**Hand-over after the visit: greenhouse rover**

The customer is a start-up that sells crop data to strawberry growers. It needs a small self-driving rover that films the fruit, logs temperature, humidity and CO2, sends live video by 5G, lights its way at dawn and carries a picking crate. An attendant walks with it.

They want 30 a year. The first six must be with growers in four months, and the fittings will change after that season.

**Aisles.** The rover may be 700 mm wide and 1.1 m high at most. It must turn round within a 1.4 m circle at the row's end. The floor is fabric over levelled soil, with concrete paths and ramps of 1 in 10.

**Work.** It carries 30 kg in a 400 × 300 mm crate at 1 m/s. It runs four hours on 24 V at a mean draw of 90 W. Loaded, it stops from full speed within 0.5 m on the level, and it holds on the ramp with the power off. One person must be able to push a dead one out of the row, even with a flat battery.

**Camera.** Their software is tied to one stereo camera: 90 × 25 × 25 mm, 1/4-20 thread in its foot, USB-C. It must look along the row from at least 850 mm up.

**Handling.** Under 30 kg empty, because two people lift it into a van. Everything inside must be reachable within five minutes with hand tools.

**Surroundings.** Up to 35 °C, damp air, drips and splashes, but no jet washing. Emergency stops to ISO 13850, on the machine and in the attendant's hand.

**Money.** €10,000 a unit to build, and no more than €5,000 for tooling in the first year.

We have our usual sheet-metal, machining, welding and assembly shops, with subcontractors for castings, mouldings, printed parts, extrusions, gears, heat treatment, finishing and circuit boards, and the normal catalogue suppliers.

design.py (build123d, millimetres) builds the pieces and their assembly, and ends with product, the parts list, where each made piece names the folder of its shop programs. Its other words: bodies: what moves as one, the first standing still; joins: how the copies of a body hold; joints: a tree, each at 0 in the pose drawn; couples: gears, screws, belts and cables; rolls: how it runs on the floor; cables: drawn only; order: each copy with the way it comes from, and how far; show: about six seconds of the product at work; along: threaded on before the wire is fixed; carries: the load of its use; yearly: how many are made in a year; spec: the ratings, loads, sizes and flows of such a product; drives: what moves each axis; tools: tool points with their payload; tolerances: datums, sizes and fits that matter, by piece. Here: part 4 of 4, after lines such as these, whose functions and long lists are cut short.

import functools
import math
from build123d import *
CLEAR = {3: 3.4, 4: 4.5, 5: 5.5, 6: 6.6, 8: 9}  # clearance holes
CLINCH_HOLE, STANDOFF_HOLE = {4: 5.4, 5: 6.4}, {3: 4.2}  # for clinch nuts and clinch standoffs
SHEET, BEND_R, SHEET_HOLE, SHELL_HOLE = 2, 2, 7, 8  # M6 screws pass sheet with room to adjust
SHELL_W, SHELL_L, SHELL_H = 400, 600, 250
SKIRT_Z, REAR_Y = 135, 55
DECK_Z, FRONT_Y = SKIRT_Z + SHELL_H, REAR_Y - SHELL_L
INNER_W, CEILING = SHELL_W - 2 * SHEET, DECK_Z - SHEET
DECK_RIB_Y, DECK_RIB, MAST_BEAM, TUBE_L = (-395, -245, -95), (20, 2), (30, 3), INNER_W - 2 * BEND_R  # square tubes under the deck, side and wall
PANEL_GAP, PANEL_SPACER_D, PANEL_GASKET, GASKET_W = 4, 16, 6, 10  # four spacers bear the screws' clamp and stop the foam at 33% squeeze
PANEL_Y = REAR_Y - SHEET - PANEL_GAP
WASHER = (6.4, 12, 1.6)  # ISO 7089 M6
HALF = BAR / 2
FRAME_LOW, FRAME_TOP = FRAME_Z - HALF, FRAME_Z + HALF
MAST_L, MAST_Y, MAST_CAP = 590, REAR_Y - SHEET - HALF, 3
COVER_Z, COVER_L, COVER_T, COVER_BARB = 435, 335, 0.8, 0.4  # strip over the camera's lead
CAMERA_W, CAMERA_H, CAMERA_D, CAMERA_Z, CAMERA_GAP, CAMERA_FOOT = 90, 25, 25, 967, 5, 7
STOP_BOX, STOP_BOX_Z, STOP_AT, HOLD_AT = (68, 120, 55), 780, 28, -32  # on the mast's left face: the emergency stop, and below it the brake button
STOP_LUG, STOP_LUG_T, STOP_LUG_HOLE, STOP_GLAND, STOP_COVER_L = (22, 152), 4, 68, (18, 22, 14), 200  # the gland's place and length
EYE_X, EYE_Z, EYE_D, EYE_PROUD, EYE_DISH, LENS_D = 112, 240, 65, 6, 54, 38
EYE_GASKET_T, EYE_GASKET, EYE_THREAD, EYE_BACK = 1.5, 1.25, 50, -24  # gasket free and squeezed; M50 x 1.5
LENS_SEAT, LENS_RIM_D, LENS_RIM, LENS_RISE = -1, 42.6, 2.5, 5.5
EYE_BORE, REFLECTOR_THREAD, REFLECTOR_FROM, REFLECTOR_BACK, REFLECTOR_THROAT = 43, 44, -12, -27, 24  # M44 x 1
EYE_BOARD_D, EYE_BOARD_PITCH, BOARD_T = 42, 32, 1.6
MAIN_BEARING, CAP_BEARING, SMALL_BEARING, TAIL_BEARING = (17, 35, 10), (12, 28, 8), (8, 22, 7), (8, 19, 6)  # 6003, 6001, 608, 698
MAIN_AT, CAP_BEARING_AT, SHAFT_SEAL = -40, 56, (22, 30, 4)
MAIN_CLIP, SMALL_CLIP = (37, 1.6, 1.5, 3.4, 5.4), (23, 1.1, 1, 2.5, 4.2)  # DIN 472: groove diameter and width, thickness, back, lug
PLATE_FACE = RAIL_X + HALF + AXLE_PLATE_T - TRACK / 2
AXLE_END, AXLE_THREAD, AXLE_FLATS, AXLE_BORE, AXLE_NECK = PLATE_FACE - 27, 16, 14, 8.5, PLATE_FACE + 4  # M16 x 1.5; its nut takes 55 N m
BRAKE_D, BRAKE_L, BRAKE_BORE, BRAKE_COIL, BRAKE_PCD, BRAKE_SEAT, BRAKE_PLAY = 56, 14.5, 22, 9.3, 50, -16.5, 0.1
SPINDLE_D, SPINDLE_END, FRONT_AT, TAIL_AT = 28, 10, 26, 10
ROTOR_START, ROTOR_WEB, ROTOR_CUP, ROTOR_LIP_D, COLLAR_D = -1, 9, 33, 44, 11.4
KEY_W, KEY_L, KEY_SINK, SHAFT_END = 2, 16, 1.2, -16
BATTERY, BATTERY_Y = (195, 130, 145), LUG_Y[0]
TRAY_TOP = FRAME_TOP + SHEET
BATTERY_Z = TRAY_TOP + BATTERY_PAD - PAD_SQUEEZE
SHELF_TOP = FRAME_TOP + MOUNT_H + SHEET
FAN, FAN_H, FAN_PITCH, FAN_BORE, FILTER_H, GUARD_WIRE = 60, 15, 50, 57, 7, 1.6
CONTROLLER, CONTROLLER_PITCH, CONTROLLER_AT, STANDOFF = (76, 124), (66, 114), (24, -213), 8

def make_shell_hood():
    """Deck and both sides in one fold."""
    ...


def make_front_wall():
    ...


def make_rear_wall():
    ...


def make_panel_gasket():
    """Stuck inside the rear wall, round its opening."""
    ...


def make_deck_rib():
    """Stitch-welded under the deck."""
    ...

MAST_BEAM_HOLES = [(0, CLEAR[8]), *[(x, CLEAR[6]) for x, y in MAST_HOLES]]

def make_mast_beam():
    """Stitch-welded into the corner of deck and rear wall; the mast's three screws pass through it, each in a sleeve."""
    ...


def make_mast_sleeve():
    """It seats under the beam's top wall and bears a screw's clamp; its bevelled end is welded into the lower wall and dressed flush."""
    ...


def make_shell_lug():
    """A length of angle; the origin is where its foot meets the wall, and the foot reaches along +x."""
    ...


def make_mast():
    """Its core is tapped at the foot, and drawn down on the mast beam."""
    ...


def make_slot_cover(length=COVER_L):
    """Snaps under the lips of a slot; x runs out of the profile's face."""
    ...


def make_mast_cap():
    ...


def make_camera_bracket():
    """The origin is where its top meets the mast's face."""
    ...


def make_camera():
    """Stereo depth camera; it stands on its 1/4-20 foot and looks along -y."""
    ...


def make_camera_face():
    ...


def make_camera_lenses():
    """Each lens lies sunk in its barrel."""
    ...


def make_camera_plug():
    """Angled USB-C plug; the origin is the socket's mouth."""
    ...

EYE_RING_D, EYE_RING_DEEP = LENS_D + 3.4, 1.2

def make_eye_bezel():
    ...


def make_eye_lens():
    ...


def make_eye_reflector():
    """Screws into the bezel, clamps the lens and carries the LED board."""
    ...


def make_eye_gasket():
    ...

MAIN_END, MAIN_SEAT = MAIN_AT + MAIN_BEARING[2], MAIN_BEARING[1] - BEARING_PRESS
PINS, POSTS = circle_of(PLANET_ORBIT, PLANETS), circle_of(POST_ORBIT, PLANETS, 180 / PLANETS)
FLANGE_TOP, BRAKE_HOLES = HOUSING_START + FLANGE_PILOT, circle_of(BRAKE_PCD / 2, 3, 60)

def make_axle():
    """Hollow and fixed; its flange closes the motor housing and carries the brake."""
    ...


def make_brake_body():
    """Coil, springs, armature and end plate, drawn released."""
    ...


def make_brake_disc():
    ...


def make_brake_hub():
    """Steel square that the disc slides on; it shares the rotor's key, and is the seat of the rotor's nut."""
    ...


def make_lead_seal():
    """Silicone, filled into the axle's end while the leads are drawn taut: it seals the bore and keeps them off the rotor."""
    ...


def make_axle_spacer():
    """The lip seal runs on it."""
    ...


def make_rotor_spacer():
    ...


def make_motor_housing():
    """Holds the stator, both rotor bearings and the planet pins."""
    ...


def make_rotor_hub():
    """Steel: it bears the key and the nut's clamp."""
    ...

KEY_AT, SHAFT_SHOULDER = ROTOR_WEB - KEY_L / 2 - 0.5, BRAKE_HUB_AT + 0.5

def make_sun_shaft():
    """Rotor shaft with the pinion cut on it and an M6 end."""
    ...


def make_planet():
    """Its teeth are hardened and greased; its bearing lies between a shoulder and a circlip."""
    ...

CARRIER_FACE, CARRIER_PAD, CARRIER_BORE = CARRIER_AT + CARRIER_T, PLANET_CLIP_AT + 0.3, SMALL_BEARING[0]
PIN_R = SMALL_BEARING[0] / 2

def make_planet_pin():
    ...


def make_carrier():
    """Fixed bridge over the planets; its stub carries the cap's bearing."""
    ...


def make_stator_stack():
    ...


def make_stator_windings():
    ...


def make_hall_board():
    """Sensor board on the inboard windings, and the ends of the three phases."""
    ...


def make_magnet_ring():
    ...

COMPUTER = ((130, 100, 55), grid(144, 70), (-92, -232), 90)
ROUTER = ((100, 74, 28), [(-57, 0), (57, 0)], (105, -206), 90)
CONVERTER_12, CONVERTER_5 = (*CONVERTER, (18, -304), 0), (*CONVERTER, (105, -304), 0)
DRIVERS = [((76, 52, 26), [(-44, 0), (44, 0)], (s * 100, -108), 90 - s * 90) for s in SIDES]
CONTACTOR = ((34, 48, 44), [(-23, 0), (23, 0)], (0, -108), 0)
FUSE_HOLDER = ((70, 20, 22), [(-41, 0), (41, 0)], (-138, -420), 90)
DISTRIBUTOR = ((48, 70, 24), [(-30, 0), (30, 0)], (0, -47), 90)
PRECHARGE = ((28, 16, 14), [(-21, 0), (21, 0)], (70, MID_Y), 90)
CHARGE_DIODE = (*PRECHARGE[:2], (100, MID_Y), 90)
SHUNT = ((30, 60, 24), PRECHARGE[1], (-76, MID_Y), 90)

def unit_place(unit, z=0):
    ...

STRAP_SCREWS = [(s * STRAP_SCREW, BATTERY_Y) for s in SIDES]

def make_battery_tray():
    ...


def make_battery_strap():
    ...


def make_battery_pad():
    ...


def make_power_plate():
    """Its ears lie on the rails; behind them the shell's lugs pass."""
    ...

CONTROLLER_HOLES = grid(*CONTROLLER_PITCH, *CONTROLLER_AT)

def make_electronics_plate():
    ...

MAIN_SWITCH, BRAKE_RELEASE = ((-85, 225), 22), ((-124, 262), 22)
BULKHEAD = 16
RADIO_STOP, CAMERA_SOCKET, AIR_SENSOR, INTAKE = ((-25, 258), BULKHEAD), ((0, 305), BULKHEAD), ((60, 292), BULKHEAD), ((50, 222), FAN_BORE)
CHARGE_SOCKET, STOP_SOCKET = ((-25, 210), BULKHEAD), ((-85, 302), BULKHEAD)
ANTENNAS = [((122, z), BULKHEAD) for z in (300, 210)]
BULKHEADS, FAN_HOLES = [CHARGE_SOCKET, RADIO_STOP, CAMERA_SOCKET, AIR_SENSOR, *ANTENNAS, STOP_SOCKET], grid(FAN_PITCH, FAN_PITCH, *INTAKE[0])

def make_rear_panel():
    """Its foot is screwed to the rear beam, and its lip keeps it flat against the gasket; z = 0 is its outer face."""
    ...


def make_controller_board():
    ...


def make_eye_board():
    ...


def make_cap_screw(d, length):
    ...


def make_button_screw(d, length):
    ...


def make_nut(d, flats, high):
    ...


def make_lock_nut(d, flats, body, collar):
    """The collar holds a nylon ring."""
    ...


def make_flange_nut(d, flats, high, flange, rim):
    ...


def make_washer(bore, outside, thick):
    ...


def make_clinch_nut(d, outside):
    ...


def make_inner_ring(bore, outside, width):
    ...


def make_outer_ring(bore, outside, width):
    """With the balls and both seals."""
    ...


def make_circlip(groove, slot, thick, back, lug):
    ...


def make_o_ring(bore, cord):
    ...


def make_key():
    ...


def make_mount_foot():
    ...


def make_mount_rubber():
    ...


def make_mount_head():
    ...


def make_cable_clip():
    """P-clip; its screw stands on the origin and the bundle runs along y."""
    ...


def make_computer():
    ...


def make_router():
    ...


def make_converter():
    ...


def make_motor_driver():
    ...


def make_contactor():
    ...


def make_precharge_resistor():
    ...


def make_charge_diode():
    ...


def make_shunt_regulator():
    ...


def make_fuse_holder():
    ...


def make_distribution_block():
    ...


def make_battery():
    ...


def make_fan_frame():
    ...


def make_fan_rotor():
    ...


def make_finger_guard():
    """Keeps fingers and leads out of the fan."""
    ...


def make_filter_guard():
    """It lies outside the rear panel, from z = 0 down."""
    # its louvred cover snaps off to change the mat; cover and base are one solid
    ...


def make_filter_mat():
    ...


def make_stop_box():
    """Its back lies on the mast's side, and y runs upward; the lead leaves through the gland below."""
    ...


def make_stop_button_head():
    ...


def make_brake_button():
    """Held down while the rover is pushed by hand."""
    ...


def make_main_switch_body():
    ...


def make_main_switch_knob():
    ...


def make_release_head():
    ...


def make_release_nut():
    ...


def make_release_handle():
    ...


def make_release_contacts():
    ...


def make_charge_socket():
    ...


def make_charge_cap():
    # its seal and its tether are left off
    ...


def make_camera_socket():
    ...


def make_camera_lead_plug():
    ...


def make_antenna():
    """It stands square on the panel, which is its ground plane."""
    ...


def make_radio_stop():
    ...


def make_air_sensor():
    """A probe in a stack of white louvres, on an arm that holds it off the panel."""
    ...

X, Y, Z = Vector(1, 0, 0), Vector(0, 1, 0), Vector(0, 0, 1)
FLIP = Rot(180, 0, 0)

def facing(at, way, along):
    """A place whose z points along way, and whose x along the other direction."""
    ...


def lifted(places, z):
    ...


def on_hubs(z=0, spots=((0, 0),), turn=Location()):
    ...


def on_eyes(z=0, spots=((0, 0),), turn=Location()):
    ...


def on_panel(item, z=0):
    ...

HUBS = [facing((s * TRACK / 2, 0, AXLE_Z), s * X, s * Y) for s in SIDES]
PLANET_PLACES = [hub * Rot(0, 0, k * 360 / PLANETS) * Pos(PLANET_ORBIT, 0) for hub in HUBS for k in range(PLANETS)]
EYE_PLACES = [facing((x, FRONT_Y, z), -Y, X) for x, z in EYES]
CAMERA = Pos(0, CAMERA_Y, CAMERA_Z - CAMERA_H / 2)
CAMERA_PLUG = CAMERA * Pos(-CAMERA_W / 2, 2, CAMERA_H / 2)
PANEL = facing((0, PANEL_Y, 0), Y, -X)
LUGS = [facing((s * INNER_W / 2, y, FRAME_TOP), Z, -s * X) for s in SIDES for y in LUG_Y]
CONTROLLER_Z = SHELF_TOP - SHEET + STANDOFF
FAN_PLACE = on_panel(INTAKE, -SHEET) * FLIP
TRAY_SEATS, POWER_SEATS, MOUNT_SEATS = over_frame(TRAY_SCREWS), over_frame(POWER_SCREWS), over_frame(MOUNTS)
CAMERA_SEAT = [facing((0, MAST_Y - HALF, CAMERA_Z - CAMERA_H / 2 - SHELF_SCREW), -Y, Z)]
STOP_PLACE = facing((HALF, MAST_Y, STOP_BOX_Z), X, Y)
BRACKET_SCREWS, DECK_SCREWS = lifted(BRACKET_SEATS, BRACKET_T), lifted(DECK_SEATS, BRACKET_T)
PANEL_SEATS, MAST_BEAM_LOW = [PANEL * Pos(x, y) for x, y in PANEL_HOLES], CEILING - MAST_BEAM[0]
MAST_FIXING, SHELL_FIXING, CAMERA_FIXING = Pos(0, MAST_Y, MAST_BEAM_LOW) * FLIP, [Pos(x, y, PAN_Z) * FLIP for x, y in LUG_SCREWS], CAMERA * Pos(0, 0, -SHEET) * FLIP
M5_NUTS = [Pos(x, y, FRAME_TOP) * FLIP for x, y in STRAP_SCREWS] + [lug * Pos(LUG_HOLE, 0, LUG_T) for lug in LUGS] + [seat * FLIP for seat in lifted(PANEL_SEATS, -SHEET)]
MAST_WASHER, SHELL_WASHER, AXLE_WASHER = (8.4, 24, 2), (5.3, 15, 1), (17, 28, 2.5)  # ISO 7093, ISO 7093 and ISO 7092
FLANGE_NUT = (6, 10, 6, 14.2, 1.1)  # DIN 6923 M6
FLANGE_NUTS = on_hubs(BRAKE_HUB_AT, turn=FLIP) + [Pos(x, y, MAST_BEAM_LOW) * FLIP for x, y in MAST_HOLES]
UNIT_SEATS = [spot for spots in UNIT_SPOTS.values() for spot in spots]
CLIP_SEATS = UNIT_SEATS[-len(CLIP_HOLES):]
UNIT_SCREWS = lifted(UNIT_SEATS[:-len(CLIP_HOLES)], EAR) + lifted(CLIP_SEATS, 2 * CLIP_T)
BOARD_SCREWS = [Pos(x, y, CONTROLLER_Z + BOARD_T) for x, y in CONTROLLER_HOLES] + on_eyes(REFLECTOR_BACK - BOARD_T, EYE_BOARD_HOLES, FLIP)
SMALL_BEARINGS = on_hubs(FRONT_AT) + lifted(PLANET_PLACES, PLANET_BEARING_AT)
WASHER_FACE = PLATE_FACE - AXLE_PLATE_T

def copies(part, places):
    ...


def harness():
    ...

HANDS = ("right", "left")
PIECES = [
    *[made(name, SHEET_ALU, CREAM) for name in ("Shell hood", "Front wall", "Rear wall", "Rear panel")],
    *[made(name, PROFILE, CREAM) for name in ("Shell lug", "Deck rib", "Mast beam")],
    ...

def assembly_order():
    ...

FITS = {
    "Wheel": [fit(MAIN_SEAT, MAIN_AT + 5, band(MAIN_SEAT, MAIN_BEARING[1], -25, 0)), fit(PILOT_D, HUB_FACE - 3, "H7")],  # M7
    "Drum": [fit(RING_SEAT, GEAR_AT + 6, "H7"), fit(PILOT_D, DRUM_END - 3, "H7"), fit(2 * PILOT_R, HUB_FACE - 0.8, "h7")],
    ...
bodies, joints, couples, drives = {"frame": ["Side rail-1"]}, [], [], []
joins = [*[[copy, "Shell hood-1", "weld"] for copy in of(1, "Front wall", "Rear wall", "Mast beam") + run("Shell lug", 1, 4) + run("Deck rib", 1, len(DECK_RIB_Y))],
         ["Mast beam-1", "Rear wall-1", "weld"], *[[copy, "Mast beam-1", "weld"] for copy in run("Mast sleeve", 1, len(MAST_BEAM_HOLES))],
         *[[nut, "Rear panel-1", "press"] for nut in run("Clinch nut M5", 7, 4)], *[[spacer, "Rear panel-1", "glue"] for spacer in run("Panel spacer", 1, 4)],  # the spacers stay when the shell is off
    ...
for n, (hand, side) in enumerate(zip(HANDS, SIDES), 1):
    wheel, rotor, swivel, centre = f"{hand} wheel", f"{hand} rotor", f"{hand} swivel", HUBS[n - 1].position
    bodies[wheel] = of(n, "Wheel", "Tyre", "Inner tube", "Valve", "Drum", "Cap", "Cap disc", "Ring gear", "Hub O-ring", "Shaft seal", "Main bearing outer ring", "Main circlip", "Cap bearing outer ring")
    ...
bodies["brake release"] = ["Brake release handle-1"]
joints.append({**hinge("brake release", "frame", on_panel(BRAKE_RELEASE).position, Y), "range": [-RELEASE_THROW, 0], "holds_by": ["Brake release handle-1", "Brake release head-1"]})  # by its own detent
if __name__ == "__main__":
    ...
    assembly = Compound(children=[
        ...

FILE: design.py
        *copies(make_circlip(*MAIN_CLIP), on_hubs(MAIN_END)),  # Main circlip
        *copies(make_inner_ring(*CAP_BEARING), on_hubs(CAP_BEARING_AT)),  # Cap bearing inner ring
        *copies(make_outer_ring(*CAP_BEARING), on_hubs(CAP_BEARING_AT)),  # Cap bearing outer ring
        *copies(make_axle(), HUBS),  # Axle
        *copies(make_lead_seal(), HUBS),  # Lead seal
        *copies(make_axle_spacer(), on_hubs(PLATE_FACE)),  # Axle spacer
        *copies(make_washer(*AXLE_WASHER), on_hubs(WASHER_FACE, turn=FLIP)),  # Axle washer
        *copies(make_nut(AXLE_THREAD, 24, 14.8), on_hubs(WASHER_FACE - AXLE_WASHER[2], turn=FLIP)),  # Axle nut, thread lock
        *copies(make_motor_housing(), HUBS),  # Motor housing

        *copies(make_stator_stack(), HUBS),  # Stator stack
        *copies(make_stator_windings(), HUBS),  # Stator windings
        *copies(make_hall_board(), HUBS),  # Hall sensor board
        *copies(make_magnet_ring(), HUBS),  # Rotor magnet ring
        *copies(make_rotor_hub(), HUBS),  # Rotor hub
        *copies(make_sun_shaft(), HUBS),  # Sun shaft
        *copies(make_key(), [hub * facing((PIN_R - KEY_SINK, 0, KEY_AT), X, Z) for hub in HUBS]),  # Rotor key
        *copies(make_brake_hub(), HUBS),  # Brake hub
        *copies(make_brake_disc(), HUBS),  # Brake disc
        *copies(make_brake_body(), HUBS),  # Brake body
        *copies(make_cap_screw(3, 16), on_hubs(BRAKE_SEAT + BRAKE_COIL, BRAKE_HOLES)),  # Brake screw, thread lock
        *copies(make_flange_nut(*FLANGE_NUT), FLANGE_NUTS),  # Flange nut, thread lock
        *copies(make_washer(8, 14, TAIL_AT - ROTOR_WEB), on_hubs(ROTOR_WEB)),  # Rotor shim
        *copies(make_rotor_spacer(), on_hubs(TAIL_AT + TAIL_BEARING[2])),  # Rotor spacer
        *copies(make_inner_ring(*TAIL_BEARING), on_hubs(TAIL_AT)),  # Tail bearing inner ring
        *copies(make_outer_ring(*TAIL_BEARING), on_hubs(TAIL_AT)),  # Tail bearing outer ring
        *copies(make_inner_ring(*SMALL_BEARING), SMALL_BEARINGS),  # Gear bearing inner ring
        *copies(make_outer_ring(*SMALL_BEARING), SMALL_BEARINGS),  # Gear bearing outer ring
        *copies(make_circlip(*SMALL_CLIP), lifted(SMALL_BEARINGS, SMALL_BEARING[2])),  # Gear circlip
        *copies(make_planet_pin(), PLANET_PLACES),  # Planet pin
        *copies(make_planet(), PLANET_PLACES),  # Planet
        *copies(make_carrier(), HUBS),  # Carrier
        *copies(make_cap_screw(4, 25), on_hubs(CARRIER_FACE, POSTS)),  # Carrier screw, thread lock

        Pos(0, 0, FRAME_TOP) * make_battery_tray(),  # Battery tray-1
        Pos(0, BATTERY_Y, TRAY_TOP) * make_battery_pad(),  # Battery pad-1
        Pos(0, BATTERY_Y, BATTERY_Z) * make_battery(),  # Battery-1
        Pos(0, BATTERY_Y, TRAY_TOP) * make_battery_strap(),  # Battery strap-1
        *copies(make_button_screw(5, 8), [Pos(x, y, TRAY_TOP + SHEET) for x, y in STRAP_SCREWS]),  # Strap screw, thread lock
        *copies(make_clinch_nut(5, 8.7), M5_NUTS),  # Clinch nut M5
        *copies(make_clinch_nut(4, 7.9), [seat * FLIP for seat in lifted(UNIT_SEATS, -SHEET)]),  # Clinch nut M4
        *copies(make_button_screw(4, 8), UNIT_SCREWS),  # Unit screw, nylon patch
        *copies(make_motor_driver(), [unit_place(driver, TRAY_TOP) for driver in DRIVERS]),  # Motor driver
        Pos(0, 0, FRAME_TOP) * make_power_plate(),  # Power plate-1
        unit_place(CONTACTOR, TRAY_TOP) * make_contactor(),  # Contactor-1
        unit_place(FUSE_HOLDER, TRAY_TOP) * make_fuse_holder(),  # Fuse holder-1
        unit_place(DISTRIBUTOR, TRAY_TOP) * make_distribution_block(),  # Distribution block-1
        *copies(make_mount_foot(), MOUNT_SEATS),  # Mount foot
        *copies(make_mount_rubber(), MOUNT_SEATS),  # Mount rubber
        *copies(make_mount_head(), MOUNT_SEATS),  # Mount head
        Pos(0, 0, SHELF_TOP - SHEET) * make_electronics_plate(),  # Electronics plate-1
        unit_place(COMPUTER, SHELF_TOP) * make_computer(),  # Computer-1
        unit_place(ROUTER, SHELF_TOP) * make_router(),  # Router-1
        unit_place(CONVERTER_12, SHELF_TOP) * make_converter(),  # Converter 12 V-1
        unit_place(CONVERTER_5, SHELF_TOP) * make_converter(),  # Converter 5 V-1
        *copies(make_washer(3, STANDOFF_HOLE[3], STANDOFF), [Pos(x, y, SHELF_TOP - SHEET) for x, y in CONTROLLER_HOLES]),  # Standoff
        Pos(*CONTROLLER_AT, CONTROLLER_Z) * make_controller_board(),  # Controller board-1
        *copies(make_cap_screw(3, 8), BOARD_SCREWS),  # Board screw, nylon patch
        unit_place(PRECHARGE, TRAY_TOP) * make_precharge_resistor(),  # Precharge resistor-1
        unit_place(CHARGE_DIODE, TRAY_TOP) * make_charge_diode(),  # Charge diode-1
        unit_place(SHUNT, TRAY_TOP) * make_shunt_regulator(),  # Shunt regulator-1
        *copies(make_cable_clip(), [seat * Rot(0, 0, 180 * (seat.position.X > 0)) for seat in CLIP_SEATS]),  # Cable clip

        Location() * make_shell_hood(),  # Shell hood-1
        facing((0, FRONT_Y + SHEET, 0), -Y, X) * make_front_wall(),  # Front wall-1
        facing((0, REAR_Y, 0), -Y, X) * make_rear_wall(),  # Rear wall-1
        *copies(make_shell_lug(), LUGS),  # Shell lug
        *copies(make_deck_rib(), [Pos(0, y, CEILING) for y in DECK_RIB_Y]),  # Deck rib
        Pos(0, MAST_Y, CEILING) * make_mast_beam(),  # Mast beam-1
        *copies(make_mast_sleeve(), [Pos(x, MAST_Y, CEILING - MAST_BEAM[1]) * FLIP for x, d in MAST_BEAM_HOLES]),  # Mast sleeve
        facing((0, PANEL_Y + (PANEL_GAP + PANEL_GASKET) / 2, 0), -Y, X) * make_panel_gasket(),  # Panel gasket-1
        *copies(make_washer(*SHELL_WASHER), SHELL_FIXING),  # Shell washer
        *copies(make_cap_screw(5, 40), lifted(SHELL_FIXING, SHELL_WASHER[2])),  # Shell screw, nylon patch
        *copies(make_eye_bezel(), EYE_PLACES),  # Eye bezel
        *copies(make_eye_gasket(), EYE_PLACES),  # Eye gasket
        *copies(make_o_ring(LENS_D, 1.5), on_eyes(LENS_SEAT + EYE_RING_DEEP / 2)),  # Lens O-ring
        *copies(make_eye_lens(), EYE_PLACES),  # Eye lens
        *copies(make_eye_reflector(), EYE_PLACES),  # Eye reflector
        *copies(make_eye_board(), on_eyes(REFLECTOR_BACK - BOARD_T)),  # Eye board
        *copies(make_nut(EYE_THREAD, 60, 8), on_eyes(-SHEET, turn=FLIP)),  # Eye nut

        PANEL * make_rear_panel(),  # Rear panel-1
        *copies(make_washer(CLEAR[5], PANEL_SPACER_D, PANEL_GAP), PANEL_SEATS),  # Panel spacer
        *copies(make_button_screw(5, 12), lifted(PANEL_SEATS, PANEL_GAP + SHEET)),  # Panel screw, nylon patch
        on_panel(STOP_SOCKET) * make_camera_socket(),  # Stop socket-1
        on_panel(STOP_SOCKET) * make_camera_lead_plug(),  # Stop lead plug-1
        on_panel(MAIN_SWITCH) * make_main_switch_body(),  # Main switch body-1
        on_panel(MAIN_SWITCH) * make_nut(MAIN_SWITCH[1], 28, 6),  # Main switch nut-1
        on_panel(MAIN_SWITCH) * make_main_switch_knob(),  # Main switch knob-1
        on_panel(BRAKE_RELEASE) * make_release_head(),  # Brake release head-1
        on_panel(BRAKE_RELEASE) * make_release_handle(),  # Brake release handle-1
        on_panel(BRAKE_RELEASE) * make_release_nut(),  # Brake release nut-1
        on_panel(BRAKE_RELEASE) * make_release_contacts(),  # Brake release contacts-1
        on_panel(CHARGE_SOCKET) * make_charge_socket(),  # Charge socket-1
        on_panel(CHARGE_SOCKET) * make_charge_cap(),  # Charge cap-1
        on_panel(CAMERA_SOCKET) * make_camera_socket(),  # Camera socket-1
        on_panel(CAMERA_SOCKET) * make_camera_lead_plug(),  # Camera lead plug-1
        on_panel(RADIO_STOP) * make_radio_stop(),  # Radio stop-1
        on_panel(AIR_SENSOR) * make_air_sensor(),  # Air sensor-1
        *copies(make_antenna(), [on_panel(item) for item in ANTENNAS]),  # Antenna
        *copies(make_nut(BULKHEAD, 22, 5), [on_panel(item, -SHEET) * FLIP for item in BULKHEADS]),  # Bulkhead nut
        FAN_PLACE * make_fan_frame(),  # Fan frame-1
        FAN_PLACE * make_fan_rotor(),  # Fan rotor-1
        FAN_PLACE * Pos(0, 0, FAN_H) * make_finger_guard(),  # Finger guard-1
        FAN_PLACE * Pos(0, 0, -SHEET) * make_filter_guard(),  # Filter guard-1
        FAN_PLACE * Pos(0, 0, -SHEET) * make_filter_mat(),  # Filter mat-1
        *copies(make_button_screw(4, 35), [PANEL * Pos(x, y, FILTER_H) for x, y in FAN_HOLES]),  # Fan screw
        *copies(make_lock_nut(4, 7, 3.2, 1.8), [PANEL * Pos(x, y, -SHEET - FAN_H - GUARD_WIRE) * FLIP for x, y in FAN_HOLES]),  # Fan nut

        Pos(0, MAST_Y, DECK_Z) * make_mast(),  # Mast-1
        MAST_FIXING * make_washer(*MAST_WASHER),  # Mast washer-1
        MAST_FIXING * Pos(0, 0, MAST_WASHER[2]) * make_cap_screw(8, 50),  # Mast screw, thread lock-1
        *copies(make_cap_screw(6, 45), DECK_SCREWS),  # Deck screw, thread lock
        facing((0, MAST_Y + HALF, COVER_Z), Z, Y) * make_slot_cover(),  # Slot cover-1
        facing((HALF, MAST_Y, COVER_Z), Z, X) * make_slot_cover(STOP_COVER_L),  # Stop lead cover-1
        STOP_PLACE * make_stop_box(),  # Emergency stop box-1
        STOP_PLACE * Pos(0, STOP_AT, STOP_BOX[2]) * make_stop_button_head(),  # Emergency stop head-1
        STOP_PLACE * Pos(0, HOLD_AT, STOP_BOX[2]) * make_brake_button(),  # Brake button-1
        Pos(0, MAST_Y, DECK_Z + MAST_L) * make_mast_cap(),  # Mast cap-1
        Pos(0, MAST_Y - HALF, CAMERA_Z - CAMERA_H / 2) * make_camera_bracket(),  # Camera bracket-1
        *copies(make_washer(*WASHER), [*lifted(CAMERA_SEAT, SHEET), CAMERA_FIXING]),  # Bracket washer
        CAMERA * make_camera(),  # Camera-1
        CAMERA * make_camera_face(),  # Camera window-1
        CAMERA * make_camera_lenses(),  # Camera lenses-1
        CAMERA_FIXING * Pos(0, 0, WASHER[2]) * make_cap_screw(6.35, 9.5),  # Camera screw, nylon patch-1
        CAMERA_PLUG * make_camera_plug(),  # Camera plug-1
    ])

product = {
    "name": "Greenhouse rover",
    "yearly": 30,
    "pieces": {name: entry for piece in PIECES for name, entry in piece.items()},
    "bodies": bodies,
    "joins": joins,
    "joints": joints,
    "couples": couples,
    "drives": drives,
    "rolls": {"along": [0, -1, 0], "wheels": [[f"{hand} {joint}", f"{piece}-{n}"] for n, hand in enumerate(HANDS, 1) for joint, piece in (("wheel", "Tyre"), ("castor wheel", "Castor wheel"))]},
    "tools": [{"on": "Shell hood-1", "at": [0, REAR_Y - SHELL_L / 2, DECK_Z], "payload_kg": 30}],
    "carries": [{"on": ["Shell hood-1"], "newtons": 300}],
    # 24 V rail: the battery, 25.6 V and 30 A, through the 30 A fuse and the main switch (4 mm2) to the distribution block.
    # Charging: 29.2 V and 5 A from the capped socket (1.5 mm2) through the ideal diode and the 7.5 A fuse to the battery, whatever the main switch's setting; unplugged,
    #   the power contacts are dead. The charger's plug bridges the socket's two pilot contacts, and the controller's inhibit relay then opens both channels of the stop.
    # Drive rail: 24 V, 20 A at peak, from the block through the contactor to both motor drivers (4 mm2). The controller's precharge relay charges their 2 mF through
    #   the 220 ohm resistor, and opens again once the contactor has closed, at 90% of the battery's voltage after 1 s. With both open nothing feeds the rail,
    #   and the shunt regulator holds what the motors give back to 32 V.
    # Each driver feeds its motor by three 1 mm2 phases (8.2 A rated, limited to 16.4 A) and reads its Hall sensors by a five-core lead. Its brake output (24 V, 0.25 A) goes
    #   by its control lead to the controller's brake relay, and from there by a pair to the coil. All pass through the hollow axle. The controller ramps the speed at 1 m/s2.
    # 12 V rail: converter, 5 A, on a 5 A fused way: computer 2.1 A, and the controller board 0.8 A behind its polyfuse, which switches the contactor's coil, its four relays,
    #   both eyes and the fan, and feeds the air sensor, the radio stop and the drivers' logic, so that they go on counting through a stop.
    # 5 V rail: converter, 3 A, on a 5 A fused way: router 1.6 A. The camera takes 0.7 A from the computer's USB port, through the socket on the rear panel.
    # Signals: computer to router by Ethernet, router to both antennas by coax, computer to controller by UART, controller to both drivers and the air sensor by RS-485.
    # Stop, in two channels, each through one NC contact of the button and one relay of the radio stop. The first feeds the coils of contactor, brake relay and precharge relay:
    #   without it the drive rail is cut off and both brake coils are open. The second feeds the drivers' enable inputs through the enable relay: without it the drivers
    #   shut off their motors and brake outputs. The controller switches all four coils, so that its watchdog opens both channels. It reads both,
    #   and the contactor's mirror contact, and does not start again if they disagree.
    # Brake release, for pushing by hand: the selector's NC contact opens both channels, and its NO contact feeds both coils (0.5 A) from the 7.5 A fuse, through the mast's brake button, which must be held down, a polyfuse and
    #   the brake relay's rest contacts. It needs no main switch, 30 A fuse, converter, controller program or driver. The converters cut off at 24 V, which leaves 2 Ah,
    #   or four hours of release; with a dead battery, 24 V on the charge socket does the same.
    # The thick grey and black leads and all signal leads have two or more cores in one sheath, and their plugs, lugs and ties are left off
    "cables": harness(),
    "tolerances": {piece: {"features": features} for piece, features in FITS.items()},
    "order": assembly_order(),
    "show": [{"light": True, "seconds": 0.5},
             {"move": {"roll": 700}, "seconds": 2},
             {"move": {"right swivel": 180, "left swivel": -180}, "seconds": 1},
             {"move": {"roll": 0}, "seconds": 2},
             {"move": {"right swivel": 0, "left swivel": 0}, "seconds": 1}],
    "spec": {"grams": 26000,
             "volts": 24, "watts": 90, "run_hours": 4},  # the watts are the mean draw
}
